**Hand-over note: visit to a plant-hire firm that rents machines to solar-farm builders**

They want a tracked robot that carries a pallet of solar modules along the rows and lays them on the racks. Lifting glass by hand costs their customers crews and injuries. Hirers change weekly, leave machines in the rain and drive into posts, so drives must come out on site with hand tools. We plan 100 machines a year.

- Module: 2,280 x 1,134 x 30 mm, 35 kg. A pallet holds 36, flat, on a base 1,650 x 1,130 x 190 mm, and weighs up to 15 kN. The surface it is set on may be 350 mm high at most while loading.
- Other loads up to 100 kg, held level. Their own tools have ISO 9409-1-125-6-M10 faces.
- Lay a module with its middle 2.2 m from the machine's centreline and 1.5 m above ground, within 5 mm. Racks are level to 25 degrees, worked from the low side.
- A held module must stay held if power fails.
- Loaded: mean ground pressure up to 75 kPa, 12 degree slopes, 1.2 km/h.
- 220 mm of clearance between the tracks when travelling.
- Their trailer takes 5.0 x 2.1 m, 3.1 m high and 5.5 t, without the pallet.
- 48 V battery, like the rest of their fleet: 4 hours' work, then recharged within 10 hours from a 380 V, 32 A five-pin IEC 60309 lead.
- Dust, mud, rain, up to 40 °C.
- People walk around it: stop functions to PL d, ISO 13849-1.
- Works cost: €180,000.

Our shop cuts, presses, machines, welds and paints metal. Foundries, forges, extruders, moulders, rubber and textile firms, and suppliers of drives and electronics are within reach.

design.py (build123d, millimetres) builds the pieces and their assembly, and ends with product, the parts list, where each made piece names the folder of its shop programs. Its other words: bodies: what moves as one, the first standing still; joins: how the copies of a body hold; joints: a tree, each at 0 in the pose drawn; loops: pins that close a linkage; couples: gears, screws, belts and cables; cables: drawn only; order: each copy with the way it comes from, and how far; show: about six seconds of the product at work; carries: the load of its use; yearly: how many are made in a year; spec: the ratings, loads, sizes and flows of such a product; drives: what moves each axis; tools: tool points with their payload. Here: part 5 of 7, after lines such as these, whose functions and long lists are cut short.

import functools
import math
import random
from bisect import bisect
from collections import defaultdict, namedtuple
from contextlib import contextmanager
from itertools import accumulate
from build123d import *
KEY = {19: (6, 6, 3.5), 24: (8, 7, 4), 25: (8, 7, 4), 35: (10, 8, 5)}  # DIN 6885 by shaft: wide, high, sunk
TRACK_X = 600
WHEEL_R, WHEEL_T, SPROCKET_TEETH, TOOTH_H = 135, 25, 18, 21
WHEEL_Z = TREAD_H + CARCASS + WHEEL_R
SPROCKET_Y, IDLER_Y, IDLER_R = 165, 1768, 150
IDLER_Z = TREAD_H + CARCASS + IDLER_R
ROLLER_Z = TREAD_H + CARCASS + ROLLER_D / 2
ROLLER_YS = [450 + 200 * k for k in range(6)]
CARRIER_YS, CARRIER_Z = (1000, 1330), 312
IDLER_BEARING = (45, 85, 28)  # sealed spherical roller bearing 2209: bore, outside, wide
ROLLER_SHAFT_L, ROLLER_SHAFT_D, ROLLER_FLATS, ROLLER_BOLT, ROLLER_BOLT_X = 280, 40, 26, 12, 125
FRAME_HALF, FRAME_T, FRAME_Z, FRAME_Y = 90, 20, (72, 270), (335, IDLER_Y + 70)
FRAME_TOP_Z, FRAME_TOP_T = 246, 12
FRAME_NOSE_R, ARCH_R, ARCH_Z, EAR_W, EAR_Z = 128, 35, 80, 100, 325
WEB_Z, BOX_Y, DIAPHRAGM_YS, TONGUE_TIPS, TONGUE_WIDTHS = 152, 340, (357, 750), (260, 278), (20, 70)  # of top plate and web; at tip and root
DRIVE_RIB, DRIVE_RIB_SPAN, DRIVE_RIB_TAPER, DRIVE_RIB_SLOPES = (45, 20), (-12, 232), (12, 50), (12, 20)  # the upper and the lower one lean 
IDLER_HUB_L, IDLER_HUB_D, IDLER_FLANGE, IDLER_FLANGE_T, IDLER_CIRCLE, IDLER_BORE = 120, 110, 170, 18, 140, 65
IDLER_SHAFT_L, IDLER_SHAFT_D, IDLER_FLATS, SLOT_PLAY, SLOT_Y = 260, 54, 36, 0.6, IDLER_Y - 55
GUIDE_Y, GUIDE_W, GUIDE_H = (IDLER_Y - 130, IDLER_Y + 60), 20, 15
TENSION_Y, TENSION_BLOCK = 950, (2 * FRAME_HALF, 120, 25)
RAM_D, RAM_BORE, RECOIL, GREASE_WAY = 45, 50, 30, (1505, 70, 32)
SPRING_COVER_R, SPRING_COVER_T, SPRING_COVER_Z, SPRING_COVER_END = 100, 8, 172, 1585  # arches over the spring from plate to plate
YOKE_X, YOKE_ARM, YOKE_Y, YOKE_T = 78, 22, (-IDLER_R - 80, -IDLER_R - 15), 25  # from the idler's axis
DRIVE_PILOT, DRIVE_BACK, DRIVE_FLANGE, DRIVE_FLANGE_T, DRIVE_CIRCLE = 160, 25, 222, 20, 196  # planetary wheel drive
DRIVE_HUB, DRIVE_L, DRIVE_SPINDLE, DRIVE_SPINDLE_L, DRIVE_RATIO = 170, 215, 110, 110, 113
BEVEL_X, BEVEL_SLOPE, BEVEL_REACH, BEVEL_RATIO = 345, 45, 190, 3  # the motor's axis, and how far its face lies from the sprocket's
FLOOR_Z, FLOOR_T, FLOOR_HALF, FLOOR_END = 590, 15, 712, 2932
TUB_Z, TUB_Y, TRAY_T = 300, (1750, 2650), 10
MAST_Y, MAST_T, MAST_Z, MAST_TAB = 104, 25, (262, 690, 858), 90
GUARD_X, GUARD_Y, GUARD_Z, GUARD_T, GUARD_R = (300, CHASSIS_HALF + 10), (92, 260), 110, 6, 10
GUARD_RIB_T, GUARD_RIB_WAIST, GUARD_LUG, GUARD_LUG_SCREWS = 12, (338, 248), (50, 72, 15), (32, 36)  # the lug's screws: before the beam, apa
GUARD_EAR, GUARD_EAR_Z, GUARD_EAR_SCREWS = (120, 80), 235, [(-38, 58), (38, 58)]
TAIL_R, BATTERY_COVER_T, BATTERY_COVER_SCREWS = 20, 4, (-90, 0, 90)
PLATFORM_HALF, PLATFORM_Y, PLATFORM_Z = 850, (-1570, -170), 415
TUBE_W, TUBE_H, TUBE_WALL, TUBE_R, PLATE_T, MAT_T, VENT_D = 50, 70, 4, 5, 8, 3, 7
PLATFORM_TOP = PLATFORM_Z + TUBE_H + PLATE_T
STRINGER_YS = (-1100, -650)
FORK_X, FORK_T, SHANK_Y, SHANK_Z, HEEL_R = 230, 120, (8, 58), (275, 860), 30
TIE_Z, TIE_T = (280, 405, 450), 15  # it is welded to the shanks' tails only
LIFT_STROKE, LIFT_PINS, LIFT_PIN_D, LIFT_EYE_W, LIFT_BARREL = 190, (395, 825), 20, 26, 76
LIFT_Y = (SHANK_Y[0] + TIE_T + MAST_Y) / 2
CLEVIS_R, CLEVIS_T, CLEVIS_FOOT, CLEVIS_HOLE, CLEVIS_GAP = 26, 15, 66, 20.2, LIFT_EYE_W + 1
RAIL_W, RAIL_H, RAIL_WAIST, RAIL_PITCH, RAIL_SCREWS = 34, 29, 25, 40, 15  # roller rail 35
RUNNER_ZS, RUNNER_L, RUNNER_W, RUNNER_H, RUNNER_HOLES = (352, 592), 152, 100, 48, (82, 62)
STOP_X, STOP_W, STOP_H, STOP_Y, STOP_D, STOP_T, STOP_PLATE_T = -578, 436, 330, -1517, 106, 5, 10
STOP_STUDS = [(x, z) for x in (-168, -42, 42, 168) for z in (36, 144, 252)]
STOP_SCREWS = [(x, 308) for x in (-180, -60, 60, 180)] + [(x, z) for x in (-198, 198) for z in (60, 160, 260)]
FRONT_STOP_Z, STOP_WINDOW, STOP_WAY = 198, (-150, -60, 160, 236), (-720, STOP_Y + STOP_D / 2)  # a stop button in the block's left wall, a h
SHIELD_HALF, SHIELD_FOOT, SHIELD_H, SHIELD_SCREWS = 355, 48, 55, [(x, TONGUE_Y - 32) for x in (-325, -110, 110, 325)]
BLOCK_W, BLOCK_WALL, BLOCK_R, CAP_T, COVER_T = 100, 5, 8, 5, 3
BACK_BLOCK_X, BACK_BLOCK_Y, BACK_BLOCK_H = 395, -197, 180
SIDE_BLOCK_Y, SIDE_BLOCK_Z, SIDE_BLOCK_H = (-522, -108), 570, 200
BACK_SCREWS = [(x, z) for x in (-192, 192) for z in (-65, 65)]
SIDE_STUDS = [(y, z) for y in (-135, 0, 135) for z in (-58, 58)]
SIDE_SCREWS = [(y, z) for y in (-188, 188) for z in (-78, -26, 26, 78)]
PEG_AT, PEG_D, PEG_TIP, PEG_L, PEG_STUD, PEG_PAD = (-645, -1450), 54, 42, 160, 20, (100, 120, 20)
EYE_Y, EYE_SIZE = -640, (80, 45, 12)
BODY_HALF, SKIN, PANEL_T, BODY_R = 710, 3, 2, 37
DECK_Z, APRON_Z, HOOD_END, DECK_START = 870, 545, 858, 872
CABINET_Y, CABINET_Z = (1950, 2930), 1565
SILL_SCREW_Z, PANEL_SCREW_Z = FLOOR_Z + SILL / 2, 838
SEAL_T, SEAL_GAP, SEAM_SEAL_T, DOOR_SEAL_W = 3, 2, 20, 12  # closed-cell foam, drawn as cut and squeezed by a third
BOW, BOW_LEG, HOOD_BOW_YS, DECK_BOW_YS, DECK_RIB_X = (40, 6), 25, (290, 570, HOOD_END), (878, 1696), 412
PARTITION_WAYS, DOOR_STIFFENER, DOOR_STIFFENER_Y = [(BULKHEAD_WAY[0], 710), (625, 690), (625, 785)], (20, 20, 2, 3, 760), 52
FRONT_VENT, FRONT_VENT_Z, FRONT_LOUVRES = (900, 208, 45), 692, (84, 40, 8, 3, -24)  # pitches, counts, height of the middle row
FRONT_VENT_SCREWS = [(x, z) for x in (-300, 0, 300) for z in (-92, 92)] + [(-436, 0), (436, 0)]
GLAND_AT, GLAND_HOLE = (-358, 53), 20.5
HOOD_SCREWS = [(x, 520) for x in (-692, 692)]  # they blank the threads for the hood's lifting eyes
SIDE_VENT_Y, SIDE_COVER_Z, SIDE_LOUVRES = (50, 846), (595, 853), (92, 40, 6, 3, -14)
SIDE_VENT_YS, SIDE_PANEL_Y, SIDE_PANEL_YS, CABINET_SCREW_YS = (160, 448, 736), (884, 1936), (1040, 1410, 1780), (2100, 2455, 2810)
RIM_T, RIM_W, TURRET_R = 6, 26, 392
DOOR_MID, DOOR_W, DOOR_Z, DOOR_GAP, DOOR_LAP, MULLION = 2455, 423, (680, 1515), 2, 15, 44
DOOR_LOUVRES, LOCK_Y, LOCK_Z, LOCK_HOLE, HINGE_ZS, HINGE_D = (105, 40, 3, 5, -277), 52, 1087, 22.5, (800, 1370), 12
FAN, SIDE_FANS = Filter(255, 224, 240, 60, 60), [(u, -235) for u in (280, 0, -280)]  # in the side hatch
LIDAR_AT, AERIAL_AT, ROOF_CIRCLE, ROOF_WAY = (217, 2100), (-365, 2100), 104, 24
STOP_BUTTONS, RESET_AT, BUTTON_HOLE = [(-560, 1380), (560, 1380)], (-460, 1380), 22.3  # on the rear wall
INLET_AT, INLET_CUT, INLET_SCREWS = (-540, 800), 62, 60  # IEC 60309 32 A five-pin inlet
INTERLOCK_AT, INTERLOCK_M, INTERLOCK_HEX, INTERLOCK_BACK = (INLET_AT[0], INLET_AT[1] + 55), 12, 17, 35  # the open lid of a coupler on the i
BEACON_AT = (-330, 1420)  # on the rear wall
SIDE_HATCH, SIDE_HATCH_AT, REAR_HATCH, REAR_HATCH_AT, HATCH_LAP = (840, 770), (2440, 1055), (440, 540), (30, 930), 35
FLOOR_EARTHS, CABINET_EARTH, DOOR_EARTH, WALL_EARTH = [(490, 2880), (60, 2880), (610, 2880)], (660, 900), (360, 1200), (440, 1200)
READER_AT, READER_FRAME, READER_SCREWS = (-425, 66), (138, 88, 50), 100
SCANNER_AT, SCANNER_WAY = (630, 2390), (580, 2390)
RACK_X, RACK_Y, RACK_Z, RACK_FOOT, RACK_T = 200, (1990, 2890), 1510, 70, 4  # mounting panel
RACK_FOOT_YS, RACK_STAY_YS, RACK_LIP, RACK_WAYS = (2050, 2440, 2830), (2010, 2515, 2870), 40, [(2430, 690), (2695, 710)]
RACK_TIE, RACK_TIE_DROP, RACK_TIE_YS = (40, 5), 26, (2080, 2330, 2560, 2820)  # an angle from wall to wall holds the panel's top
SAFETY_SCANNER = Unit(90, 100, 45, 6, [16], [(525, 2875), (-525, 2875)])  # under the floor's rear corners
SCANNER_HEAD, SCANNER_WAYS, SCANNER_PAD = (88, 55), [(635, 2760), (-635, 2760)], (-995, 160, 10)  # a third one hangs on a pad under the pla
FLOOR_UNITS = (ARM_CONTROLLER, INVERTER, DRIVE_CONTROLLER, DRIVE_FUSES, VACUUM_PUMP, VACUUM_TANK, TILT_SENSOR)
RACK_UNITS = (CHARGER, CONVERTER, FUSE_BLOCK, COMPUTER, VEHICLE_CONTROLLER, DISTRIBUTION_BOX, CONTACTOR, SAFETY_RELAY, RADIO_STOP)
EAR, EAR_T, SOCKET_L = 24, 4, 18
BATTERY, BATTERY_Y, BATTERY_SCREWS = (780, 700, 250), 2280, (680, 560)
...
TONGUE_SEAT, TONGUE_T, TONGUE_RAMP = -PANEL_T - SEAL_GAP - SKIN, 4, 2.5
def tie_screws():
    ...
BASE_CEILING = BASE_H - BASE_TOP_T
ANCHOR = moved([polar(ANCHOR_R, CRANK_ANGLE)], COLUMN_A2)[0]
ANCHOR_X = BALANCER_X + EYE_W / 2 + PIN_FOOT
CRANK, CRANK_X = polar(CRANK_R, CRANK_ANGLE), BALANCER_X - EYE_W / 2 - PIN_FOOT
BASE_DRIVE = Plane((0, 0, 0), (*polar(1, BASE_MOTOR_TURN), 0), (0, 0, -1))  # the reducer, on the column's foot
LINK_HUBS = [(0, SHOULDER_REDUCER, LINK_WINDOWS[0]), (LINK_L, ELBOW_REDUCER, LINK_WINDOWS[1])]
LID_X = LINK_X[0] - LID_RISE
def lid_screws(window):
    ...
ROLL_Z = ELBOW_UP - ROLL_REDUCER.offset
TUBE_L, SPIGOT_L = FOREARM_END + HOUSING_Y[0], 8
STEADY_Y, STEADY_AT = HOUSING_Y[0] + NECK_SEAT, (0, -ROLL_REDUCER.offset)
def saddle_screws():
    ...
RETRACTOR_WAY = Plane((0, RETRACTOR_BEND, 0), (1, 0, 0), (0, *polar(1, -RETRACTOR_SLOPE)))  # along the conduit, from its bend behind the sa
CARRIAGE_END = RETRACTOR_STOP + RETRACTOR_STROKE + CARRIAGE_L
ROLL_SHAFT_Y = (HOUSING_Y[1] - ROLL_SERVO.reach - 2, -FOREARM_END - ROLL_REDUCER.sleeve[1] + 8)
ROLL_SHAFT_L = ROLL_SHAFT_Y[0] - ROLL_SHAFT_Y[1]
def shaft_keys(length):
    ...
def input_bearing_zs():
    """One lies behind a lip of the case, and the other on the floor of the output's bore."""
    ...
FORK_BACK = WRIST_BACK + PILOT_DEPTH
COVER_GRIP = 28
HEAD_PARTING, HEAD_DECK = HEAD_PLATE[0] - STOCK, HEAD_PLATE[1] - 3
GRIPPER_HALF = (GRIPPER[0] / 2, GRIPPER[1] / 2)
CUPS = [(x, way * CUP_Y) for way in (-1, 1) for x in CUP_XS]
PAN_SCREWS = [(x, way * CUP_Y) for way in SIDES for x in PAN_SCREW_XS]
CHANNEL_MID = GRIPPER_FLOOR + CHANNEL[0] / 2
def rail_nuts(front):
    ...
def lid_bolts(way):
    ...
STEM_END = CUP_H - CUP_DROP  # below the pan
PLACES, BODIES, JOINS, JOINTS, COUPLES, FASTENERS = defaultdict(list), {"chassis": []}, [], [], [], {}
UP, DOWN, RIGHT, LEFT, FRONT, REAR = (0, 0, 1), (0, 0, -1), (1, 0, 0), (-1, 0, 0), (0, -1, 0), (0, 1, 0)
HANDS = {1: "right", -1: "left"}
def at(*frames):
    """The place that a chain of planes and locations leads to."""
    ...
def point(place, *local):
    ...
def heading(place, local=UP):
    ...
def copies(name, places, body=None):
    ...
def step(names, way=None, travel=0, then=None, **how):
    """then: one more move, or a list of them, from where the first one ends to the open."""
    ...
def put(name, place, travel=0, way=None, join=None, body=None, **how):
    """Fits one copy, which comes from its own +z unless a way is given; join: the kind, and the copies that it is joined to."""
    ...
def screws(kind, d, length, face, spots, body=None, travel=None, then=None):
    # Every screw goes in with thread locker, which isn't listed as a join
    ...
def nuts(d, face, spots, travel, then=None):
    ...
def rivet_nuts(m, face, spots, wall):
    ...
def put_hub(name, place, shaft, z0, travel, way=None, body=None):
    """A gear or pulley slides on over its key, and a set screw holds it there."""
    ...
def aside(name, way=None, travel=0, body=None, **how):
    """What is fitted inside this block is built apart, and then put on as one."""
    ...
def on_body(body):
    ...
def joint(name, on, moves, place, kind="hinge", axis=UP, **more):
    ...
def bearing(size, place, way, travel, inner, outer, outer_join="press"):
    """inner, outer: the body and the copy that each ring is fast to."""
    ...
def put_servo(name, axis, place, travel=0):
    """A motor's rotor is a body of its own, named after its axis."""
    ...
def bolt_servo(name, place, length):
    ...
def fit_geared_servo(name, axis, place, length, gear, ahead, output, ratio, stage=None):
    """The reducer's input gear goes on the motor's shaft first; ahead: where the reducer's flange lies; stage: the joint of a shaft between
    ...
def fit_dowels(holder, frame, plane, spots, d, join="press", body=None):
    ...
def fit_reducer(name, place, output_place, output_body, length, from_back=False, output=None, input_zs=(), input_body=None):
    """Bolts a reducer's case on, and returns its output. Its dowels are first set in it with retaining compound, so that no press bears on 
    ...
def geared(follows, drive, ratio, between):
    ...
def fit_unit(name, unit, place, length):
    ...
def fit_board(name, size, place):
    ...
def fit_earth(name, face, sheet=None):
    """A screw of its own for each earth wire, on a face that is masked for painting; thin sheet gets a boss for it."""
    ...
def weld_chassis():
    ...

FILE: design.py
# ---------------------------------------------------------------- tracks
def fit_roller(name, x, y, z, way):
    """way: -1 for a bottom roller, 1 for a carrier roller. On a ridge one roller carries its side's 31 kN."""
    place = across(x, y, z)
    parts = copies("Roller shaft", [place]) + copies("Track roller", [place], name)
    step(parts, (0, 0, way), 120)
    screws("Cap screw", ROLLER_BOLT, 45, level(z + way * ROLLER_FLATS / 2, x, y, way), [(end * ROLLER_BOLT_X, 0) for end in SIDES])
    joint(name, "chassis", name, place)
    return parts[1]


def fit_idler(name, x, hand):
    place, yoke = across(x, IDLER_Y, IDLER_Z, hand), f"{name} yoke"
    seat_face = at(along(TENSION_Y, x, IDLER_Z, 1), Rot(Z=90 - 90 * hand))
    with aside(name, REAR, FRAME_Y[1] - TENSION_Y + 10, yoke):
        put("Idler yoke", Pos(x, IDLER_Y, IDLER_Z - YOKE_T / 2))
        adjuster = copies("Recoil spring", [seat_face], "chassis") + copies("Grease cylinder", [seat_face])
        step(adjuster, FRONT, 20)
        screws("Cap screw", 10, 80, along(IDLER_Y + YOKE_Y[1], x, IDLER_Z, 1), [(0, 0)])
        with aside(f"{name} wheel", REAR, 160):
            with on_body(name):
                hub = put("Idler hub", place)
                wheel = put("Idler wheel", at(place, Pos(0, 0, -WHEEL_T / 2)), IDLER_HUB_L)
                screws("Cap screw", 12, 40, at(place, Pos(0, 0, WHEEL_T / 2)), ring(IDLER_CIRCLE, 6))
            shaft = put("Idler shaft", place, IDLER_SHAFT_L)
            for end in SIDES:
                bearing(2209, at(place, level(end * (IDLER_HUB_L / 2 - IDLER_BEARING[2] - 2), way=end)), (end * hand, 0, 0), 110, (yoke, shaft), (name, hub))
                put("Circlip 45", at(place, level(end * clip_groove(IDLER_BEARING, IDLER_HUB_L)[1], way=end)), 92, join=("snap", shaft))
        screws("Cap screw", 10, 50, along(IDLER_Y + IDLER_FLATS / 2, x, IDLER_Z, 1), [(end * YOKE_X, 0) for end in SIDES])
    screws("Cap screw", 12, 45, along(TENSION_Y - TENSION_BLOCK[2], x, IDLER_Z), [(0, 0)], then=(0, 0, -150))
    joint(f"{name} recoil", "chassis", yoke, Pos(x, IDLER_Y, IDLER_Z), "slide", FRONT, range=[0, RECOIL], holds_by=adjuster)
    joint(name, yoke, name, across(x, IDLER_Y, IDLER_Z))
    return wheel


def weld_track_frame(x, hand):
    inner, outer = (x + way * hand * (FRAME_HALF + FRAME_T / 2) - FRAME_T / 2 for way in (-1, 1))
    plates = {-hand: put("Inner track plate", across(inner))}
    lying = lambda z, turn: Pos(x, 0, z + FRAME_TOP_T / 2) * Rot(Y=turn) * Pos(0, 0, -FRAME_TOP_T / 2)
    top = put("Track top plate", lying(FRAME_TOP_Z, 90 - 90 * hand), 20, (hand, 0, 0), ("weld", plates[-hand]))
    plates[hand] = put("Outer track plate", across(outer), 20, (hand, 0, 0), ("weld", top))
    diaphragms = [put("Track diaphragm", along(y, x), 180, DOWN, ("weld", top, *plates.values())) for y in DIAPHRAGM_YS]
    put("Track web", lying(WEB_Z, 90 - 90 * hand), 130, DOWN, ("weld", *diaphragms, *plates.values()))
    tension = put("Tension block", along(TENSION_Y, x, TENSION_Z), 180, DOWN, ("weld", top, *plates.values()))
    put("Spring cover", Pos(x, TENSION_Y, SPRING_COVER_Z) * Rot(Y=SPRING_COVER_SWEEP / 2 - 180), 120, UP, ("weld", tension, *plates.values()))
    for way, slope in zip(SIDES, DRIVE_RIB_SLOPES):
        nose = Pos(x - hand * (FRAME_HALF + FRAME_T), SPROCKET_Y, WHEEL_Z) * Rot(X=-way * slope)
        put("Drive rib", nose * Pos(0, 0, way * (FRAME_NOSE_R - DRIVE_RIB[1] / 2)) * Rot(Y=90 + 90 * hand), 10, (-hand, 0, 0), ("weld", plates[-hand]))
    for way, plate in plates.items():
        seam, outward, face = ("weld", plate), (way, 0, 0), x + way * (FRAME_HALF + FRAME_T)
        for y in ROLLER_YS:
            put("Roller lug", Pos(x + way * ROLLER_BOLT_X, y, ROLLER_Z + ROLLER_FLATS / 2), 10, outward, seam)
        for y in CARRIER_YS:
            put("Roller lug", level(CARRIER_Z - ROLLER_FLATS / 2, x + way * ROLLER_BOLT_X, y, -1), 10, outward, seam)
        for side in SIDES:
            put("Idler guide", Pos(face + way * GUIDE_W / 2, sum(GUIDE_Y) / 2, IDLER_Z + side * (IDLER_FLATS + SLOT_PLAY + GUIDE_H) / 2), 10, outward, seam)


def spindle_place(hand):
    """Its x points up the angle head's neck."""
    return at(across(hand * (TRACK_X - FRAME_HALF), SPROCKET_Y, WHEEL_Z, hand), Rot(Z=90 - hand * (90 - BEVEL_SLOPE)))


def fit_track(hand):
    x, side = hand * TRACK_X, HANDS[hand]
    track, drive, wheels = f"{side} track", across(hand * (TRACK_X - FRAME_HALF), SPROCKET_Y, WHEEL_Z, hand), {}
    with aside(f"{side} track unit", (hand, 0, 0), 450):
        weld_track_frame(x, hand)
        wheels[f"{side} idler"] = fit_idler(f"{side} idler", x, hand)
        for k, (y, z, way) in enumerate([(y, ROLLER_Z, -1) for y in ROLLER_YS] + [(y, CARRIER_Z, 1) for y in CARRIER_YS], 1):
            wheels[f"{side} roller {k}"] = fit_roller(f"{side} roller {k}", x, y, z, way)
        parts = copies("Wheel drive spindle", [spindle_place(hand)]) + copies("Wheel drive hub", [drive], f"{side} sprocket")
        step(parts, heading(drive), 250)
        screws("Cap screw", 12, 35, at(drive, level(-FRAME_T, way=-1)), ring(DRIVE_CIRCLE, 8))
        with on_body(f"{side} sprocket"):
            sprocket = put("Sprocket", at(drive, Pos(0, 0, SPROCKET_SEAT)), 145)
            screws("Cap screw", 12, 45, at(drive, Pos(0, 0, SPROCKET_SEAT + WHEEL_T)), ring(DRIVE_CIRCLE, 9))
        belt = put("Track belt", across(x), in_place="wound")
    screws("Cap screw", 16, 70, across(hand * BEAM_FLANGE_X, way=-hand), [(-hand * y, z) for y, z in beam_bolts()], travel=120, then=(0, 0, -300))
    joint(track, "chassis", f"{side} sprocket", across(x, SPROCKET_Y, WHEEL_Z))
    COUPLES.extend({"follows": name, "drive": track, "between": [wheel, sprocket], "belt": belt} for name, wheel in wheels.items())


def fit_track_motors():
    """Each is screwed to its angle head on the bench; they go up into the chassis together, and outboard into the spindle."""
    for k, (hand, side) in enumerate(HANDS.items(), 1):
        place, track, sun = spindle_place(hand), f"{side} track", f"{side} sun shaft"
        with aside(f"{side} angle head", (-hand, 0, 0), DRIVE_BACK + DRIVE_SPINDLE_L + 90, then=(0, -300, -300)):
            parts = copies("Wheel drive angle head", [place]) + copies("Wheel drive sun shaft", [place], sun)
            step(parts)
            fit_geared_servo("Track servo", track, at(place, BEVEL_MOTOR_SEAT), 25, "Wheel drive", 0, parts[1], -BEVEL_RATIO, sun)
        screws("Cap screw", TRACK_SERVO.screw, 30, at(place, level(-DRIVE_BACK - SERVO_FLANGE, way=-1)), BEVEL_BOLTS, travel=200, then=(0, 0, -300))
        joint(sun, "chassis", sun, place)
        geared(sun, track, hand * DRIVE_RATIO / BEVEL_RATIO, (parts[1], f"Wheel drive hub-{k}"))


def fit_motor_guards():
    """Each slides in under the raised platform, and is lifted to its screws."""
    for way, x in zip(SIDES, GUARD_EAR_XS):
        with aside(f"{HANDS[way]} motor guard", DOWN, 100, then=(0, -BEAM_FRONT, 0)):
            guard = put("Motor guard", Pos(way * sum(GUARD_X) / 2, 0, 0))
            put("Guard ear", along(MAST_Y, x, GUARD_EAR_Z), 20, REAR, ("weld", guard))
            put("Guard rib", across(way * (GUARD_X[0] + GUARD_RIB_T / 2) - GUARD_RIB_T / 2), 180, REAR, ("weld", guard))
        screws("Cap screw", 12, 30, along(MAST_Y - GUARD_T), moved(GUARD_EAR_SCREWS, (x, GUARD_EAR_Z)))
        screws("Cap screw", 12, 30, across(way * GUARD_X[0], way=-way), [(-way * y, z) for y, z in guard_lug_screws()], then=(0, 0, -300))


# ---------------------------------------------------------------- platform and lift
def weld_platform():
    (front, rear), z = PLATFORM_Y, PLATFORM_Z + TUBE_H / 2
    plate = put("Platform plate", Pos(0, 0, PLATFORM_Z + TUBE_H))
    fork_copies = [put("Fork", across(way * FORK_X - FORK_T / 2), 20, REAR, ("weld", plate)) for way in SIDES]
    nose = put("Platform front tube", Pos(0, front + TUBE_W / 2, z), 80, DOWN, ("weld", plate, *fork_copies))
    for y in (*STRINGER_YS, rear - TUBE_W / 2):
        put("Platform middle tube", Pos(0, y, z), 80, DOWN, ("weld", plate, *fork_copies))
    side_tubes = {}
    for way, fork in zip(SIDES, fork_copies):
        side_tubes[way] = put("Platform side tube", Pos(way * (PLATFORM_HALF - TUBE_W / 2), (front + rear) / 2, z) * Rot(Z=90 * way), 80, DOWN, ("weld", plate, nose))
        seam = ("weld", plate, fork, side_tubes[way])
        put("Platform rear tube", Pos(way * (PLATFORM_HALF + FORK_SIDE[1]) / 2, rear - TUBE_W / 2, z) * (Rot(X=180) if way > 0 else Rot(Z=180)), 80, DOWN, seam)
        for y in STRINGER_YS:
            put("Platform outer tube", Pos(way * (PLATFORM_HALF - TUBE_W + FORK_SIDE[1]) / 2, y, z), 80, DOWN, seam)
        put("Lashing eye", across(way * (PLATFORM_HALF - TUBE_W / 2) - EYE_SIZE[2] / 2, EYE_Y, PLATFORM_Z), 20, DOWN, ("weld", side_tubes[way]))
    with aside("fork tie", REAR, 60):  # its lugs are reamed in line before it goes between the forks
        tie = put("Fork tie", along(SHANK_Y[0] + TIE_T))
        for x in (CLEVIS_GAP / 2 + CLEVIS_T, -CLEVIS_GAP / 2):
            put("Clevis lug", across(x, LIFT_Y, LIFT_PINS[0], -1), 20, REAR, ("weld", tie))
    JOINS.extend([tie, fork, "weld"] for fork in fork_copies)
    put("Scanner pad", FRONT_SCANNER, 30, DOWN, ("weld", "Platform middle tube-1", *fork_copies))
    put("Peg pad", Pos(*PEG_AT, PLATFORM_Z), 30, DOWN, ("weld", nose))
    band = put("Stop band", along(STOP_Y + STOP_D, STOP_X, PLATFORM_TOP), 20, UP, ("weld", plate))
    put("Stop front", along(STOP_Y + STOP_PLATE_T, STOP_X, PLATFORM_TOP), 20, FRONT, ("weld", plate, band))
    put("Stop back", along(STOP_Y + STOP_D, STOP_X, PLATFORM_TOP), 20, REAR, ("weld", plate, band))
    back = put("Back block", Pos(*BACK_BLOCK_AT), 20, UP, ("weld", plate))
    put("Back block cap", across(BACK_BLOCK_X, *BACK_BLOCK_AT[1:], -1), 20, join=("weld", back))
    side = put("Side block", Pos(*SIDE_BLOCK_AT) * Rot(Z=90), 20, RIGHT, ("weld", plate, back))
    for y, way in zip(SIDE_BLOCK_Y, (-1, 1)):
        put("Side block cap", along(y, SIDE_BLOCK_AT[0], SIDE_BLOCK_Z, way), 20, join=("weld", side))
    return plate, back, side


BACK_BLOCK_AT = (BACK_BLOCK_X + BACK_BLOCK_L / 2, BACK_BLOCK_Y, PLATFORM_TOP + BACK_BLOCK_H / 2)
SIDE_BLOCK_AT = (PLATFORM_HALF + BLOCK_W / 2, sum(SIDE_BLOCK_Y) / 2, SIDE_BLOCK_Z)
LIFT = Pos(0, LIFT_Y, LIFT_PINS[1])
FRONT_SCANNER, FRONT_STOP = Plane((0, SCANNER_PAD[0], PLATFORM_Z), REAR, DOWN), across(STOP_X - STOP_W / 2, STOP_WAY[1], PLATFORM_TOP + FRONT_STOP_Z, -1)


def fit_lift_pin(z):
    cheek = CLEVIS_GAP / 2 + CLEVIS_T
    screws("Cap screw", LIFT_PIN_D, 90, across(cheek, LIFT_Y, z), [(0, 0)])
    put("Lock nut M20", across(-cheek, LIFT_Y, z, -1), 40)


def fit_platform():
    with aside("platform", FRONT, 150, "platform"):
        plate, back, side = weld_platform()
        for name in ("Left mat", "Right mat"):
            put(name, Pos(0, 0, PLATFORM_TOP), 10, join=("glue", plate))
        put("Peg", Pos(*PEG_AT, PLATFORM_Z), 30, DOWN)
        put("Lift shield", Pos(0, 0, PLATFORM_TOP), 10)
        screws("Button screw", 6, 12, level(PLATFORM_TOP + SKIN), SHIELD_SCREWS)
        fit_unit("Safety scanner", SAFETY_SCANNER, FRONT_SCANNER, 12)
        put("Platform grommet", level(PLATFORM_Z + TUBE_H, *STOP_WAY, -1), 20, join=("snap", plate))
        put("Stop button", FRONT_STOP, 20)
        put("Stop contacts", FRONT_STOP.offset(SKIN - STOP_T), 85, RIGHT, then=(0, -120, 0))
        covers = [("Stop cover", along(STOP_Y, STOP_X, PLATFORM_TOP), None, {6: STOP_SCREWS, 10: STOP_STUDS}), ("Back block cover", along(BACK_BLOCK_Y - BLOCK_W / 2, BACK_BLOCK_AT[0], BACK_BLOCK_AT[2]), back, {6: BACK_SCREWS}),
                  ("Side block cover", across(PLATFORM_HALF + BLOCK_W, *SIDE_BLOCK_AT[1:]), side, {6: SIDE_SCREWS, 10: SIDE_STUDS})]
        for name, face, thin_wall, patterns in covers:
            for m in patterns if thin_wall else ():
                rivet_nuts(m, face, patterns[m], thin_wall)
            put(name, face, 10)
            for m, spots in patterns.items():
                screws("Button screw", m, m + (10 if thin_wall else 6), face.offset(COVER_T), spots)
        for way in SIDES:
            rail = along(SHANK_Y[1], way * FORK_X, way=1)
            put("Lift rail", at(rail, Pos(0, sum(SHANK_Z) / 2)), 10)
            screws("Cap screw", 8, 35, rail.offset(RAIL_H - 12), [(0, z) for z in RAIL_ZS])
            for z in RUNNER_ZS:
                put("Lift runner", at(rail, Pos(0, z)), SHANK_Z[1] + RUNNER_L - z, UP, body="chassis")
        step(copies("Lift cylinder", [LIFT], "chassis") + copies("Lift ram", [LIFT]), REAR, 80)
        fit_lift_pin(LIFT_PINS[0])
    screws("Cap screw", 10, 40, along(CHASSIS_Y, way=1), [(x, z) for x, z in runner_screws() if z > FLOOR_Z])
    screws("Cap screw", 10, 40, along(CHASSIS_Y, way=1), [(x, z) for x, z in runner_screws() if z < FLOOR_Z], travel=200, then=(0, 0, -600))
    fit_lift_pin(LIFT_PINS[1])
    joint("lift", "chassis", "platform", LIFT, "slide", range=[-LIFT_STROKE, 0])


# ---------------------------------------------------------------- electrics, cabinet and hood
FLOOR_NAMES = ("Arm controller", "Inverter", "Drive controller", "Drive fuses", "Vacuum pump", "Vacuum tank", "Tilt sensor")
RACK_NAMES = ("Charger", "Converter", "Fuse block", "Computer", "Vehicle controller", "Distribution box", "Contactor", "Safety relay", "Radio stop")
READER = Pos(*READER_AT, DECK_Z)
SCANNER = at(level(CHASSIS_Z[1], *SCANNER_AT, -1), Rot(Z=90))


def fit_vision_sensor(place):
    w, h, _ = READER_FRAME
    put("Sensor frame", place, 10)
    screws("Button screw", 6, 16, at(place, Pos(0, 0, SKIN)), FRAME_SCREWS)
    put("Vision sensor", place, h)
    for way in SIDES:
        screws("Button screw", 5, 10, at(place, across(way * w / 2, z=h - 30, way=way)), [(0, -12), (0, 12)])


def fit_electrics():
    put("Battery", Pos(0, BATTERY_Y, TUB_Z + TRAY_T), 1020, REAR)
    screws("Cap screw", 12, 30, level(TUB_Z, 0, BATTERY_Y, -1), corners(*BATTERY_SCREWS))
    put("Battery cover", Pos(), 100, REAR)
    screws("Cap screw", 8, 16, TAIL_SLOPE.offset(BATTERY_COVER_T), tail_screws())
    for name, unit in zip(FLOOR_NAMES, FLOOR_UNITS):
        for middle in unit.at:
            fit_unit(name, unit, Pos(*middle, FLOOR_Z), 16 if unit.screw > 6 else 12)
    with aside("mounting panel", UP, 20):
        panel_copy = put("Mounting panel", Pos())
        for y in RACK_STAY_YS:
            put("Panel stay", along(y), 80, LEFT, ("weld", panel_copy))
    for spot in RACK_WAYS:
        put("Panel grommet", across(RACK_X, *spot), 15, join=("snap", panel_copy))
    screws("Cap screw", 8, 16, level(FLOOR_Z + RACK_T), [(RACK_X - RACK_FOOT / 2, y) for y in RACK_FOOT_YS], then=[[-100, 0, 0], [0, 0, 1000]])
    for name, unit in zip(RACK_NAMES, RACK_UNITS):
        for middle in unit.at:
            rivet_nuts(unit.screw, across(RACK_X), unit_screws(unit, middle), panel_copy)
            fit_unit(name, unit, across(RACK_X, *middle), 16)
    rivet_nuts(6, across(RACK_X), tie_screws(), panel_copy)
    fit_board("Stop board", STOP_BOARD, across(RACK_X, *STOP_BOARD_AT))
    fit_vision_sensor(SCANNER)
    for way, middle in zip(SIDES, SAFETY_SCANNER.at):
        fit_unit("Safety scanner", SAFETY_SCANNER, at(level(CHASSIS_Z[1], *middle, -1), Rot(Z=90 - 90 * way)), 16)


def weld_side(name, way, to):
    return put(name, across(way * (BODY_HALF - SKIN / 2) - SKIN / 2), 20, (way, 0, 0), ("weld", to))


def fit_on_wall(name, place, travel, wall, m, spots, grip, seal=None):
    rivet_nuts(m, place, spots, wall)
    if seal:
        put(seal, place, 10, join=("glue", wall))
        place = at(place, Pos(0, 0, SEAL_GAP))
    put(name, place, travel)
    screws("Button screw", m, 16, at(place, Pos(0, 0, grip)), spots)


def fit_side_covers(name, span, ys, walls):
    for way, wall in zip(SIDES, walls):
        rivet_nuts(6, across(way * BODY_HALF, way=way), [(way * y, z) for y, z in wall_nuts(span, ys)], wall)
        face = across(way * BODY_HALF, sum(span) / 2, sum(SIDE_COVER_Z) / 2, way)
        put(name, face, 10)
        screws("Button screw", 6, 16, face.offset(PANEL_T), side_cover_screws(span, ys))


def fit_door(hand, wall):
    name = "rear door" if hand > 0 else "front door"
    face = across(BODY_HALF + SEAL_GAP, DOOR_MID + hand * (DOOR_GAP + DOOR_W / 2), DOOR_MID_Z)
    lock = at(face, Pos(*lock_spot(hand), PANEL_T))
    hinges = [Pos(BODY_HALF + HINGE_X, DOOR_MID + hand * (DOOR_GAP + DOOR_W), z) * Rot(X=90 + 90 * hand) for z in HINGE_ZS]
    with aside(name, body=name, path=[[0, hand * 16, 0], [60, 0, 0]]):
        door = put(name.capitalize(), face)
        put("Door stiffener", at(face, Pos(-hand * DOOR_STIFFENER_Y, 0, -DOOR_STIFFENER[1] / 2), Rot(Z=90)), 10, LEFT, ("weld", door))
        fit_earth(name, across(BODY_HALF + SEAL_GAP, DOOR_MID + hand * DOOR_EARTH[0], DOOR_EARTH[1], -1), door)
        for place in hinges:
            halves = copies("Hinge wall leaf", [place], "chassis") + copies("Hinge door leaf", [place])
            step(halves, RIGHT, 20)
            JOINS.extend([[halves[0], wall, "weld"], [halves[1], door, "weld"]])
        case, handle = copies("Lock case", [lock]) + copies("Lock handle", [lock], f"{name} handle")
        step([case, handle], RIGHT, 20)
        put("Lock nut", lock, 20, LEFT)
        with on_body(f"{name} handle"):
            put("Lock tongue", at(lock, Pos(0, 0, TONGUE_SEAT), Rot(Z=90 + 90 * hand)), 10, LEFT)
            screws("Button screw", 5, 12, at(lock, level(TONGUE_SEAT - TONGUE_T, way=-1)), [(0, 0)])
        for x in (-DOOR_LOUVRES[0], 0, DOOR_LOUVRES[0]):  # the stiffener stands between two of them
            put("Door filter", at(face, level(0, x, DOOR_LOUVRES[4], -1)), 10, join=("glue", door))
    for strip_name, turn, span in (("Door seal", 90, DOOR_W), ("Door end seal", 0, DOOR_H)):
        for way in SIDES:
            place = at(face, Rot(Z=turn), Pos(0, way * ((span - DOOR_SEAL_W) / 2 - SEAL_GAP), -SEAL_GAP))
            put(strip_name, place, *((DOOR_H + 60, UP) if turn else (100, (0, 0, way))), join=("glue", wall))
    joint(f"{name} lock", name, f"{name} handle", lock, axis=(0, 0, hand), range=[0, 90], holds_by=[case, handle])
    joint(name, "chassis", name, hinges[0], axis=DOWN, range=[0, 170], after={f"{name} lock": 90}, holds_by="hand")

def fit_cabinet():
    with aside("cabinet", UP, 1000):
        shell = put("Cabinet shell", Pos())
        walls = [weld_side(f"{HANDS[way].capitalize()} body side", way, shell) for way in SIDES]
        rim = put("Deck rim", Pos(0, 0, UNDER_DECK - RIM_T), 300, DOWN, ("weld", shell, *walls))
        bows = [put("Bow", along(y, z=-RIM_T), 300, DOWN, ("weld", rim, *walls)) for y in DECK_BOW_YS]
        for way in SIDES:
            put("Deck rib", Pos(way * DECK_RIB_X, DECK_BOW_YS[0] + DECK_RIB_L / 2, UNDER_DECK - RIM_T - BOW[0] / 2), 60, DOWN, ("weld", rim, *bows))
        partition = put("Partition", along(CABINET_Y[0] + SKIN), 300, DOWN, ("weld", rim, *walls))
        put("Panel tie", Plane((RACK_X, 0, RACK_Z), REAR, DOWN), 950, DOWN, ("weld", shell))
        fit_earth("cabinet", along(CABINET_Y[1] - SKIN, *CABINET_EARTH), shell)
        for hand in SIDES:
            fit_earth(("wall", hand), across(BODY_HALF - SKIN, DOOR_MID + hand * WALL_EARTH[0], WALL_EARTH[1], -1), walls[0])
        put("Seam seal", along(DECK_START), 10, join=("glue", bows[0]))
        for spot in PARTITION_WAYS:
            put("Partition grommet", along(CABINET_Y[0], *spot), 15, join=("snap", partition))
        for name, size, place in FILTERS:
            fit_on_wall(name, place, size.depth + 10, shell, 5, filter_screws(size), 5)
        for name, place in (("Lidar", level(CABINET_Z, *LIDAR_AT)), ("Aerial", level(CABINET_Z, *AERIAL_AT)), ("Beacon", on_rear_wall(*BEACON_AT))):
            fit_on_wall(name, place, 30, shell, 5, ring(ROOF_CIRCLE, 4), EAR_T, "Roof seal")
        for name, spot in (*(("Stop", spot) for spot in STOP_BUTTONS), ("Reset", RESET_AT)):
            put(f"{name} button", on_rear_wall(*spot), 20)
            put(f"{name} contacts", on_rear_wall(*spot), 40, FRONT, then=(0, 0, -850))
        fit_on_wall("Charging inlet", on_rear_wall(*INLET_AT), 50, shell, 5, corners(INLET_SCREWS, INLET_SCREWS), 5)
        put("Interlock switch", on_rear_wall(*INTERLOCK_AT), INTERLOCK_BACK + 5)
        put("Interlock nut", at(on_rear_wall(*INTERLOCK_AT), level(-SKIN, way=-1)), INTERLOCK_BACK + 20, then=(0, 0, -400))
    screws("Cap screw", 6, 20, across(RACK_X + RACK_TIE[1]), tie_screws())
    fit_on_wall("Side hatch", across(-BODY_HALF, *SIDE_HATCH_AT, -1), 10, walls[1], 6, hatch_screws(SIDE_HATCH), PANEL_T, "Side hatch seal")
    for spot in SIDE_FANS:
        fit_on_wall("Filter fan", at(PLACES["Side hatch"][0], Pos(*spot, PANEL_T)), FAN.depth + 10, "Side hatch-1", 5, filter_screws(FAN), 5)
    fit_on_wall("Rear hatch", on_rear_wall(*REAR_HATCH_AT), 10, shell, 6, hatch_screws(REAR_HATCH), PANEL_T, "Rear hatch seal")
    for way in SIDES:
        screws("Button screw", 6, 16, across(way * BODY_HALF, way=way), [(way * y, SILL_SCREW_Z) for y in CABINET_SCREW_YS])
    fit_side_covers("Side panel", SIDE_PANEL_Y, SIDE_PANEL_YS, walls)
    for hand in SIDES:
        fit_door(hand, walls[0])


def fit_hood():
    face = along(0, z=FRONT_VENT_Z)
    with aside("hood", UP, 350):
        hood = put("Hood", Pos())
        walls = [weld_side("Hood side", way, hood) for way in SIDES]
        for y in HOOD_BOW_YS:
            put("Bow", along(y), 300, DOWN, ("weld", hood, *walls))
        rivet_nuts(6, face, FRONT_VENT_SCREWS, hood)
        rivet_nuts(6, READER, FRAME_SCREWS, hood)
        rivet_nuts(6, level(DECK_Z), HOOD_SCREWS, hood)
        screws("Button screw", 6, 12, level(DECK_Z), HOOD_SCREWS)
        fit_vision_sensor(READER)
    fit_side_covers("Side vent", SIDE_VENT_Y, SIDE_VENT_YS, walls)
    with aside("front vent", FRONT, 30):
        put("Front vent", face)
        put("Cable gland", at(face, Pos(*GLAND_AT, PANEL_T)), 20)
        put("Gland nut", at(face, level(0, *GLAND_AT, -1)), 20)
    screws("Button screw", 6, 16, face.offset(PANEL_T), FRONT_VENT_SCREWS)


# ---------------------------------------------------------------- arm
BASE = Pos(0, ARM_Y, FOOT_Z)
COLUMN = BASE * Pos(0, 0, COLUMN_Z)
LINK = COLUMN * Pos(0, *COLUMN_A2) * Rot(X=POSE["A2"] + 90)
ARM = LINK * Pos(0, 0, LINK_L) * Rot(X=POSE["A3"] - 90)
FORK = ARM * Pos(0, -FOREARM_L, ELBOW_UP) * Rot(Y=POSE["A4"])
HEAD = FORK * Rot(X=POSE["A5"] - 90)
TOOL = HEAD * Pos(0, 0, -FLANGE_L) * Rot(Z=POSE["A6"])
AXES = {"A1": ("chassis", "column", COLUMN, UP), "A2": ("column", "link arm", LINK, RIGHT), "A3": ("link arm", "forearm", ARM, RIGHT),
        "A4": ("forearm", "wrist fork", FORK, REAR), "A5": ("wrist fork", "wrist head", HEAD, RIGHT), "A6": ("wrist head", "gripper", TOOL, UP)}


PINS = {"column": at(COLUMN, across(ANCHOR_X, *ANCHOR, -1)), "link arm": at(LINK, across(CRANK_X, *CRANK))}
ANCHOR_EYE, CRANK_EYE = (Vector(point(pin, 0, 0, PIN_FOOT + EYE_W / 2)) for pin in PINS.values())


def close_pin(body, **how):
    top = at(PINS[body], Pos(0, 0, PIN_FOOT + EYE_W))
    put("Large washer M20", top, 5, body=body, **how)
    screws("Cap screw", 20, 100, at(top, Pos(0, 0, 4)), [(0, 0)], body)


def fit_balancer():
    barrel, ram = (Plane(eye, RIGHT, CRANK_EYE - ANCHOR_EYE) for eye in (ANCHOR_EYE, CRANK_EYE))
    put("Balancer pin", PINS["column"], 15, body="column")
    step(copies("Balancer barrel", [barrel], "balancer barrel") + copies("Balancer rod", [ram], "balancer rod"), LEFT, 40)
    close_pin("column")
    joint("balancer swing", "column", "balancer barrel", barrel, axis=RIGHT)
    joint("balancer stroke", "balancer barrel", "balancer rod", ram, "slide")


def fit_link_hub(k):
    z, gear, window = LINK_HUBS[k]
    with on_body("link arm"):
        screws("Cap screw", 16, 65, at(LINK, across(LINK_FACE_X - HUB_GRIP, 0, z, -1)), output_holes(gear))
        put(("Shoulder lid", "Elbow lid")[k], at(LINK, across(LID_X, 0, z, -1)), 10)
        screws("Button screw", 6, 12, at(LINK, across(LID_X - SKIN, 0, z, -1)), lid_screws(window))


def fit_arm_foot():
    foot = at(COLUMN, BASE_DRIVE)
    with aside("arm foot", UP, 500):
        with on_body("column"):
            put("Column", COLUMN)
            output = fit_reducer("Base reducer", foot, at(COLUMN, level(0, way=-1)), "chassis", 55)
            fit_geared_servo("Main servo", "A1", at(foot, Pos(BASE_REDUCER.offset, 0, -TABLE_T), Rot(Z=180)), 35, "Base reducer", TABLE_T, output, -BASE_REDUCER.ratio)
        put("Arm base", BASE, 20, DOWN)
        screws("Cap screw", 16, 65, at(BASE, level(BASE_CEILING, way=-1)), output_holes(BASE_REDUCER))
    screws("Hexagon bolt", 24, 70, at(BASE, Pos(0, 0, BASE_FOOT_T)), FOOT_BOLTS)


def fit_deck():
    for way in SIDES:
        put("Deck half", Pos(0, 0, UNDER_DECK + SKIN * (way < 0)) * Rot(Y=90 - 90 * way), 750, (way, 0, 0))
    screws("Button screw", 6, 12, level(DECK_Z), deck_screws())


def fit_shoulder():
    with on_body("column"):
        output = fit_reducer("Shoulder reducer", at(COLUMN, across(DRUM_X[0], *COLUMN_A2, -1)), at(LINK, across(DRUM_X[0], way=-1)), "link arm", 60)
        fit_geared_servo("Main servo", "A2", at(COLUMN, across(DRUM_X[1], *COLUMN_A2, -1), Rot(Z=180)), 35, "Shoulder reducer", DRUM_X[1] - DRUM_X[0], output, -SHOULDER_REDUCER.ratio)
        step(copies("Jacket stay", [at(COLUMN, across(HORN_X[0], *spot, -1)) for spot in COLUMN_STAYS]), LEFT, 20)
    fit_balancer()
    with aside("link arm", LEFT, 40, "link arm"):
        put("Link arm", LINK)
        put("Balancer pin", PINS["link arm"], 15)
    fit_link_hub(0)
    close_pin("link arm", then=(0, 0, 300))


def fit_key(name, shaft, place, z, to):
    put(name, at(place, Plane((shaft / 2 - KEY[shaft][2], 0, z), UP, RIGHT)), 10, join=("press", to))


def on_roll_shaft(y):
    return at(ARM, Plane((0, y, ROLL_Z), UP, FRONT))


def fit_roll_shaft():
    steady, ahead, d = at(ARM, along(STEADY_Y, z=ELBOW_UP)), heading(ARM, FRONT), ROLL_REDUCER.shaft
    with aside("roll shaft", ahead, ROLL_SHAFT_Y[0] - HOUSING_Y[0] + 10):
        plate = put("Steady plate", steady)
        put("Neck O-ring", at(steady, level(STEADY_T - STEADY_REBATE[1])), 10)
        fit_dowels(plate, steady, level(STEADY_T), [STEADY_PIN], 6)
        place = at(steady, Pos(*STEADY_AT, STEADY_T - STEADY_BEARING[2]))
        inner, outer = copies("Steady bearing inner ring", [place], "A4 rotor") + copies("Steady bearing outer ring", [place])
        step([inner, outer], ahead, 20)
        JOINS.append([outer, plate, "press"])
        with on_body("A4 rotor"):
            shaft = put("Roll shaft", on_roll_shaft(ROLL_SHAFT_Y[0]), ROLL_SHAFT_L / 2, join=("clamp", inner))
            for z in shaft_keys(ROLL_SHAFT_L):
                fit_key("Key 8x7x40", d, on_roll_shaft(ROLL_SHAFT_Y[0]), z, shaft)
            pinion = put_hub("Roll reducer input gear", on_roll_shaft(-FOREARM_END), d, ROLL_REDUCER.sleeve[0], 60)
        put("Cable tube", steady, 20, join=("glue", plate))
    return shaft, pinion


RETRACTOR = ARM * Pos(SADDLE_X, HOUSING_Y[0] - NECK_FLANGE_T, SADDLE_Z)
CONDUIT_WAY = at(RETRACTOR, RETRACTOR_WAY)


def fit_retractor():
    carriage = CONDUIT_WAY * Pos(0, 0, CARRIAGE_END - CARRIAGE_L)
    parts = copies("Retractor rail", [RETRACTOR]) + copies("Retractor carriage", [carriage], "retractor carriage")
    step(parts, heading(ARM), 200)
    screws("Cap screw", 6, 16, at(RETRACTOR, along(RETRACTOR_FOOT[2], way=1)), corners(*RETRACTOR_SCREWS))
    joint("retractor", "forearm", "retractor carriage", carriage, "slide", DOWN, range=[0, RETRACTOR_STROKE], holds_by=parts)


def fit_forearm():
    housing = put("Arm housing", ARM)
    output = fit_reducer("Elbow reducer", at(ARM, across(HOUSING_X[0], way=-1)), at(LINK, across(HOUSING_X[0], 0, LINK_L, -1)), "link arm", 50)
    fit_geared_servo("Main servo", "A3", at(ARM, across(HOUSING_X[1], way=-1), Rot(Z=90)), 35, "Elbow reducer", HOUSING_X[1] - HOUSING_X[0], output, -ELBOW_REDUCER.ratio)
    neck = along(HOUSING_Y[0], z=ELBOW_UP)
    fit_dowels(housing, ARM, neck, *case_pins(NECK_CIRCLE))
    shaft, pinion = fit_roll_shaft()
    put("Forearm", at(ARM, neck), TUBE_L)
    flange = at(ARM, along(HOUSING_Y[0] - NECK_FLANGE_T))
    put("Conduit saddle", flange, 30, heading(ARM))
    for x, z in circle_of(NECK_CIRCLE):
        saddled = (x, z + ELBOW_UP) in saddle_screws()
        screws("Cap screw", NECK_CIRCLE[1], 50 if saddled else 45, at(flange, Pos(0, 0, SADDLE_T * saddled)), [(x, z + ELBOW_UP)], travel=60, then=heading(flange, (x, z, 0)))
    output = fit_reducer("Roll reducer", at(ARM, Plane((0, -FOREARM_END, ELBOW_UP), DOWN, FRONT)), at(FORK, along(FOREARM_L - FOREARM_END)), "wrist fork", 40, input_zs=[-ROLL_REDUCER.back])
    with aside("roll drive", heading(ARM, REAR), 2 * COUPLING_L):
        rotor = put_servo("Roll servo", "A4", on_roll_shaft(HOUSING_Y[1]))
        put("Shaft coupling", on_roll_shaft(ROLL_SHAFT_Y[0] + 1 + COUPLING_L / 2), COUPLING_L / 2 + 2, join=("clamp", rotor, shaft), body="A4 rotor")
    bolt_servo("Roll servo", on_roll_shaft(HOUSING_Y[1]), 25)
    geared("A4 rotor", "A4", -ROLL_REDUCER.ratio, (pinion, output))
    fit_retractor()


def fit_wrist():
    put("Wrist fork", FORK, 20, heading(FORK, FRONT))
    screws("Cap screw", ROLL_REDUCER.ring[1], 45, at(FORK, along(WRIST_BACK - FORK_BACK_T)), output_holes(ROLL_REDUCER))
    with aside("wrist head", heading(FORK, FRONT), 220, "wrist head"):
        head = put("Wrist head", HEAD)
        output = fit_reducer("Wrist reducer", at(HEAD, level(HEAD_PLATE[0], way=-1)), at(TOOL, level(WRIST_REDUCER.rise, way=-1)), "gripper", 30, output="Tool flange")
        fit_geared_servo("Wrist servo", "A6", at(HEAD, level(HEAD_PLATE[1], way=-1), Rot(Z=-90)), 30, "Wrist reducer", HEAD_PLATE[1] - HEAD_PLATE[0], output, -WRIST_REDUCER.ratio)
    back, outward = across(FORK_OUT + WRIST_REDUCER.thick, way=-1), heading(FORK, RIGHT)
    output = fit_reducer("Wrist reducer", at(FORK, back), at(HEAD, back), "wrist head", 35, True, input_zs=input_bearing_zs(), input_body="A5 input")
    screws("Cap screw", WRIST_REDUCER.ring[1], 25, at(HEAD, across(HEAD_X[1] - HEAD_GRIP, way=-1)), [polar(WRIST_REDUCER.ring[0] / 2, a) for a in HEAD_BOLTS], "wrist head", 2 * FORK_OUT)
    # The bearing is pressed on the axle and clipped on the bench; it passes the fork's bore and slides, with retaining compound, into the head's H7 seat.
    with aside("wrist axle", heading(FORK, LEFT), 70):
        axle = put("Wrist axle", at(FORK, across(-FORK_OUT)))
        bearing(2205, at(HEAD, across(AXLE_BEARING_X)), outward, 30, ("wrist fork", axle), ("wrist head", head), "glue")
        put("Circlip 25", at(FORK, across(AXLE_BEARING_X + AXLE_BEARING[2])), 2 * AXLE_TIP, join=("snap", axle))
    screws("Cap screw", AXLE_CIRCLE[1], 25, at(FORK, across(-FORK_OUT - AXLE_FLANGE_T, way=-1)), circle_of(AXLE_CIRCLE))
    seat_face, end = at(FORK, across(FORK_OUT, BELT_CENTRES)), at(FORK, across(PULLEY_X + PULLEY_W, way=-1))
    with aside("A5 motor", outward, WRIST_SERVO.length + 10):
        put("Motor plate", seat_face)
        put_servo("Wrist servo", "A5", seat_face, WRIST_SERVO.reach + 5)
        bolt_servo("Wrist servo", seat_face, 22)
        small = put_hub("Small pulley", at(FORK, across(PULLEY_X, BELT_CENTRES)), WRIST_SERVO.shaft, 0, 30, body="A5 rotor")
    screws("Cap screw", 8, 25, at(seat_face, Pos(0, 0, MOTOR_PLATE[2])), corners(*MOTOR_PLATE_SCREWS))
    large = put_hub("Large pulley", end, WRIST_SERVO.shaft, 0, 30, outward, "A5 input")
    belt = put("Wrist belt", at(FORK, across(PULLEY_X + (PULLEY_W - WRIST_BELT_W) / 2)), in_place="wound")
    put("Belt cover", at(FORK, across(FORK_OUT)), 60)
    for y in GUARD_SCREW_YS:
        put("Washer M6", at(FORK, across(FORK_OUT + COVER_GRIP, y)), 40)
    screws("Cap screw", 6, 40, at(FORK, across(FORK_OUT + COVER_GRIP + 1.6)), [(y, 0) for y in GUARD_SCREW_YS])
    joint("A5 input", "wrist fork", "A5 input", at(FORK, back))
    geared("A5 input", "A5", -WRIST_REDUCER.ratio, ("Wrist reducer input shaft-1", output))
    COUPLES.append({"follows": "A5 rotor", "drive": "A5 input", "between": [small, large], "belt": belt})


def fit_arm():
    fit_arm_foot()
    fit_deck()
    fit_shoulder()
    with aside("forearm", RIGHT, 20, "forearm"):
        fit_forearm()
        with on_body("wrist fork"):
            fit_wrist()
    fit_link_hub(1)
    for axis, (on, moves, place, way) in AXES.items():
        joint(axis, on, moves, place, axis=way, range=[limit - POSE[axis] for limit in LIMITS[axis]])


# ---------------------------------------------------------------- gripper
POST = TOOL * Pos(*POST_AT, GRIPPER_TOP + SKIN)
BRACKET_TOP = BRACKET_Z + BRACKET_H / 2
CAMERA_AT = TOOL * Pos(0, -GRIPPER_HALF[1] - BRACKET_T - CAMERA_Y, BRACKET_TOP - BRACKET_T)


def fit_camera_bracket():
    front, down = -GRIPPER_HALF[1] - BRACKET_T, heading(TOOL, DOWN)
    with aside("camera bracket", heading(TOOL, FRONT), 20):
        foot = put("Bracket foot", at(TOOL, along(-GRIPPER_HALF[1], z=BRACKET_Z)))
        shelf = put("Bracket shelf", TOOL * Pos(0, front, BRACKET_TOP - BRACKET_T), 10, join=("weld", foot))
        for x in (BRACKET_RIB_X, -BRACKET_RIB_X - BRACKET_T):
            put("Bracket rib", at(TOOL, across(x, front, BRACKET_TOP - BRACKET_T)), 70, down, ("weld", foot, shelf))
        put("Camera", CAMERA_AT, 60, down)
        screws("Cap screw", 5, 16, CAMERA_AT * Pos(0, 0, BRACKET_T), corners(CAMERA_SCREWS, CAMERA_SCREWS))
    screws("Cap screw", 6, 25, at(TOOL, along(front, z=BRACKET_BOLT_Z)), corners(*BRACKET_BOLTS))


def build_gripper():
    down = heading(TOOL, DOWN)
    with aside("gripper frame"):
        plate = put("Tool plate", TOOL)
        cross = [put("Cross rail", TOOL * Pos(way * CHANNEL_X, 0, CHANNEL_MID) * Rot(Z=90 * way), 10, heading(TOOL, (way, 0, 0)), ("weld", plate)) for way in SIDES]
        rails = [put(name, TOOL * Rot(Z=turn) * Pos(0, -CHANNEL_Y, CHANNEL_MID), 10, heading(TOOL * Rot(Z=turn), FRONT), ("weld", *cross)) for name, turn in (("Front cup rail", 0), ("Rear cup rail", 180))]
        shelves = [TOOL * Rot(Z=turn) * Pos(0, 0, SHELF_Z) for turn in (0, 180)]
        for shelf in shelves:
            put("Gripper shelf", shelf, 20, down, ("weld", *rails))
        for way in SIDES:
            put("Bracket boss", at(TOOL, along(-CHANNEL_Y - CHANNEL[2], way * BRACKET_BOLTS[0] / 2, BRACKET_BOLT_Z)), 60, join=("weld", rails[0]))
        for rail, turn in zip(rails, (0, 180)):
            rivet_nuts(6, TOOL * Rot(Z=turn) * Pos(0, -CHANNEL_Y, GRIPPER_TOP), rail_nuts(not turn), rail)
            rivet_nuts(5, at(TOOL * Rot(Z=turn), level(GRIPPER_FLOOR, way=-1)), [(x, CUP_Y) for x in PAN_SCREW_XS], rail)
        for way, rail in zip(SIDES, cross):
            for y in CROSS_WAYS:
                put("Hose grommet", at(TOOL, across(way * CHANNEL_X, y, HOSE_Z, -way)), 15, join=("snap", rail))
        for way, rail in zip(SIDES, rails):
            for x in CUP_XS + (0,) * (way > 0):
                put("Hose grommet", at(TOOL, along(-way * CHANNEL_Y, x, HOSE_Z, way)), 15, join=("snap", rail))
        put("Feed grommet", at(TOOL, along(-CHANNEL_Y, *FEED_WAY[:2], 1)), 15, join=("snap", rails[0]))
        for shelf in shelves:
            fit_unit("Vacuum valves", VALVES, shelf * Pos(*VALVES.at[0]), 10)
            fit_board("Valve board", VALVE_BOARD, shelf * Pos(*VALVE_BOARD_AT))
    with aside("gripper pan", down, 110):
        pan = put("Gripper pan", TOOL * Pos(0, 0, -GRIPPER_DROP))
        front = put("Front gripper rim", TOOL, 10, join=("weld", pan))
        put("Rear gripper rim", TOOL * Rot(Z=180), 110, join=("weld", pan, front))
        put("Range sensor", at(TOOL, across(GRIPPER_HALF[0], *RANGE_SENSOR_AT)), 20)
        put("Range sensor nut", at(TOOL, across(GRIPPER_HALF[0] - SKIN, *RANGE_SENSOR_AT, -1)), 15)
        rivet_nuts(6, at(TOOL, across(GRIPPER_HALF[0])), [CLIP_SCREW_AT], front)
        screws("Button screw", 6, 12, at(TOOL, across(GRIPPER_HALF[0])), [CLIP_SCREW_AT])
        put("Camera grommet", at(TOOL, along(-GRIPPER_HALF[1], z=CAMERA_WAY[0])), 10, join=("snap", front))
    screws("Button screw", 5, 16, at(TOOL, level(-GRIPPER_DROP, way=-1)), PAN_SCREWS)
    fit_camera_bracket()
    for k, spot in enumerate(reversed(CUPS), 1):
        place, name = TOOL * Pos(*spot, -GRIPPER_DROP), f"cup {k}"
        stem = copies("Stem sleeve", [place]) + copies("Stem plunger", [place], name)
        step(stem, down, 60)
        put("Cup", place * Pos(0, 0, STEM_END), 15, down, body=name)
        joint(name, "gripper", name, place, "slide", range=[0, STEM_STROKE], holds_by=stem)
    for way in SIDES:
        nuts(16, TOOL * Pos(0, 0, GRIPPER_FLOOR + CHANNEL[2]), [(x, way * CUP_Y) for x in CUP_XS], 50, [heading(TOOL, (0, way * 50, 0)), heading(TOOL, (0, 0, 70))])
    for way in SIDES:
        put(f"{HANDS[way].capitalize()} gripper lid", TOOL * Pos(0, 0, GRIPPER_TOP), 900, heading(TOOL, (way, 0, 0)))
        screws("Button screw", 6, 16, TOOL * Pos(0, 0, GRIPPER_TOP + SKIN), lid_bolts(way))
    put("Post grommet", TOOL * Pos(*POST_AT, GRIPPER_TOP), 15, join=("snap", rails[0]))
    put("Conduit post", POST, 10)
    screws("Cap screw", 6, 25, POST * Pos(0, 0, 8), [(way * POST_SCREWS / 2, 0) for way in SIDES])


def fit_gripper():
    """It is built and leak-tested on the bench; its six screws go in through the pan."""
    with aside("gripper", heading(TOOL, DOWN), 320):
        build_gripper()
    screws("Cap screw", WRIST_REDUCER.ring[1], 35, at(TOOL, level(PILOT_DEPTH - TOOL_PLATE[1], way=-1)), tool_bolts(), travel=90)
    for spot in tool_bolts():
        put("Blanking plug", at(TOOL, level(-GRIPPER_DROP, *spot, -1)), 10, join=("snap", "Gripper pan-1"))


# ---------------------------------------------------------------- jacket
def fit_cloth(name, place, *joins):
    copy = put(name, place, in_place="tied")
    JOINS.extend([copy, other, kind] for kind, other in joins)
    return copy

def fit_jacket():
    with on_body("column"):
        side = fit_cloth("Skirt side", across(STAY_X - CLOTH_T, ARM_Y, SKIRT_Z))
        face = at(COLUMN, across(STAY_X - CLOTH_T, way=-1))
        for y, z in COLUMN_STAYS:
            put("Large washer M6", at(face, Pos(-y, z)), 10)
        screws("Button screw", 6, 12, at(face, Pos(0, 0, 1.6)), [(-y, z) for y, z in COLUMN_STAYS])
        skirt = fit_cloth("Skirt", Pos(0, ARM_Y, SKIRT_Z), ("sew", side))
        fit_cloth("Shoulder gaiter", Pos(STAY_X - CLOTH_T - GAITER_W, ARM_Y, SKIRT_Z), ("sew", side))
        fit_cloth("Hook tape", Pos(0, ARM_Y, SKIRT_Z), ("sew", skirt))
        fit_cloth("Skirt flap", Pos(0, ARM_Y, SKIRT_Z - CLOTH_T), ("sew", skirt))
        fit_cloth("Skirt apron", Pos(0, ARM_Y, SKIRT_Z - APRON_DROP - CLOTH_T), ("sew", side))
    with on_body("link arm"):
        outer, inner = (at(LINK, Plane((LINK_X[1], 0, 0), UP, way)) for way in (LEFT, RIGHT))
        sides = [fit_cloth(name, outer * Pos(0, 0, -CLOTH_T), ("glue", "Link arm-1")) for name in ("Lower sleeve side", "Upper sleeve side")]
        sleeve = fit_cloth("Sleeve", outer, *(("sew", side) for side in sides))
        fit_cloth("Sleeve facing", inner, ("sew", sleeve))
        fit_cloth("Zip", outer, ("sew", sleeve))
        for way in (UP, DOWN):
            fit_cloth("Elbow gaiter half", at(LINK, Plane((GAITER_X, 0, LINK_L), RIGHT, way)), ("sew", sides[1]))
    with on_body("forearm"):
        front = fit_cloth("Elbow hood front", at(ARM, Plane((STAY_X, HOOD[0][0] - CLOTH_T, 0), UP, REAR)), ("glue", "Conduit saddle-1"))
        hood = fit_cloth("Elbow hood", at(ARM, across(STAY_X)), ("sew", front))
        fit_cloth("Elbow hood side", at(ARM, across(STAY_X - CLOTH_T)), ("sew", hood))
        for way in (UP, DOWN):
            fit_cloth("Cuff half", at(ARM, Plane((0, 0, ELBOW_UP), REAR, way)), ("sew", front))
            fit_cloth("Snout half", at(ARM, Plane((SADDLE_X, 0, SADDLE_Z), REAR, way)), ("sew", front))
    with on_body("wrist head"):
        feet = [fit_cloth("Visor foot", HEAD * Pos(0, 0, HEAD_DECK) * Rot(Z=turn), ("glue", "Wrist head-1")) for turn in (0, 180)]
        fit_cloth("Visor", HEAD * Pos(0, 0, HEAD_DECK + CLOTH_T), *(("sew", foot) for foot in feet))
    with on_body("wrist fork"):
        collar = fit_cloth("Bonnet collar", at(FORK, along(FORK_BACK, z=-BONNET_DROP, way=1)), ("glue", "Wrist fork-1"))
        place = at(FORK, Plane((0, 0, -BONNET_DROP), REAR, UP))
        bonnet = fit_cloth("Bonnet", place, ("sew", collar))
        for hand in HANDS.values():
            fit_cloth(f"{hand.capitalize()} bonnet cheek", place, ("sew", bonnet))


weld_chassis()
fit_track(1)
fit_track(-1)
fit_platform()
fit_track_motors()
fit_motor_guards()
fit_electrics()
fit_cabinet()
fit_hood()
fit_arm()
with on_body("gripper"):
    fit_gripper()
fit_jacket()


def placed(name, piece):
    return [place * piece for place in PLACES[name]]


# Their plugs, and the ties and clips that grip them behind each plug and at each end of a loop, are left out
CABLES = []
POWER, RETURN, EARTH, SIGNAL, AIR, MOTOR_LEAD, DATA = "#d9541e rubber", "#1f1f21 rubber", "#9cc43a rubber", "#3c3d40 rubber", "#3d7fd0 plastic", "#e07a1f rubber", "#2f8f5b rubber"
BEND, STRAND_D, DATA_D, LOOM_R = 3.3, 12, 7, 16  # bends in diameters; the eight strands of the arm's loom lie on a ring
OVER_PANEL = RACK_Z + 28
UNITS = {**dict(zip(FLOOR_NAMES + RACK_NAMES, FLOOR_UNITS + RACK_UNITS)), "Vacuum valves": VALVES, "Safety scanner": SAFETY_SCANNER}


def way_of(body, frame, *spots):
    return [(body, Vector(point(frame, *spot))) for spot in spots]
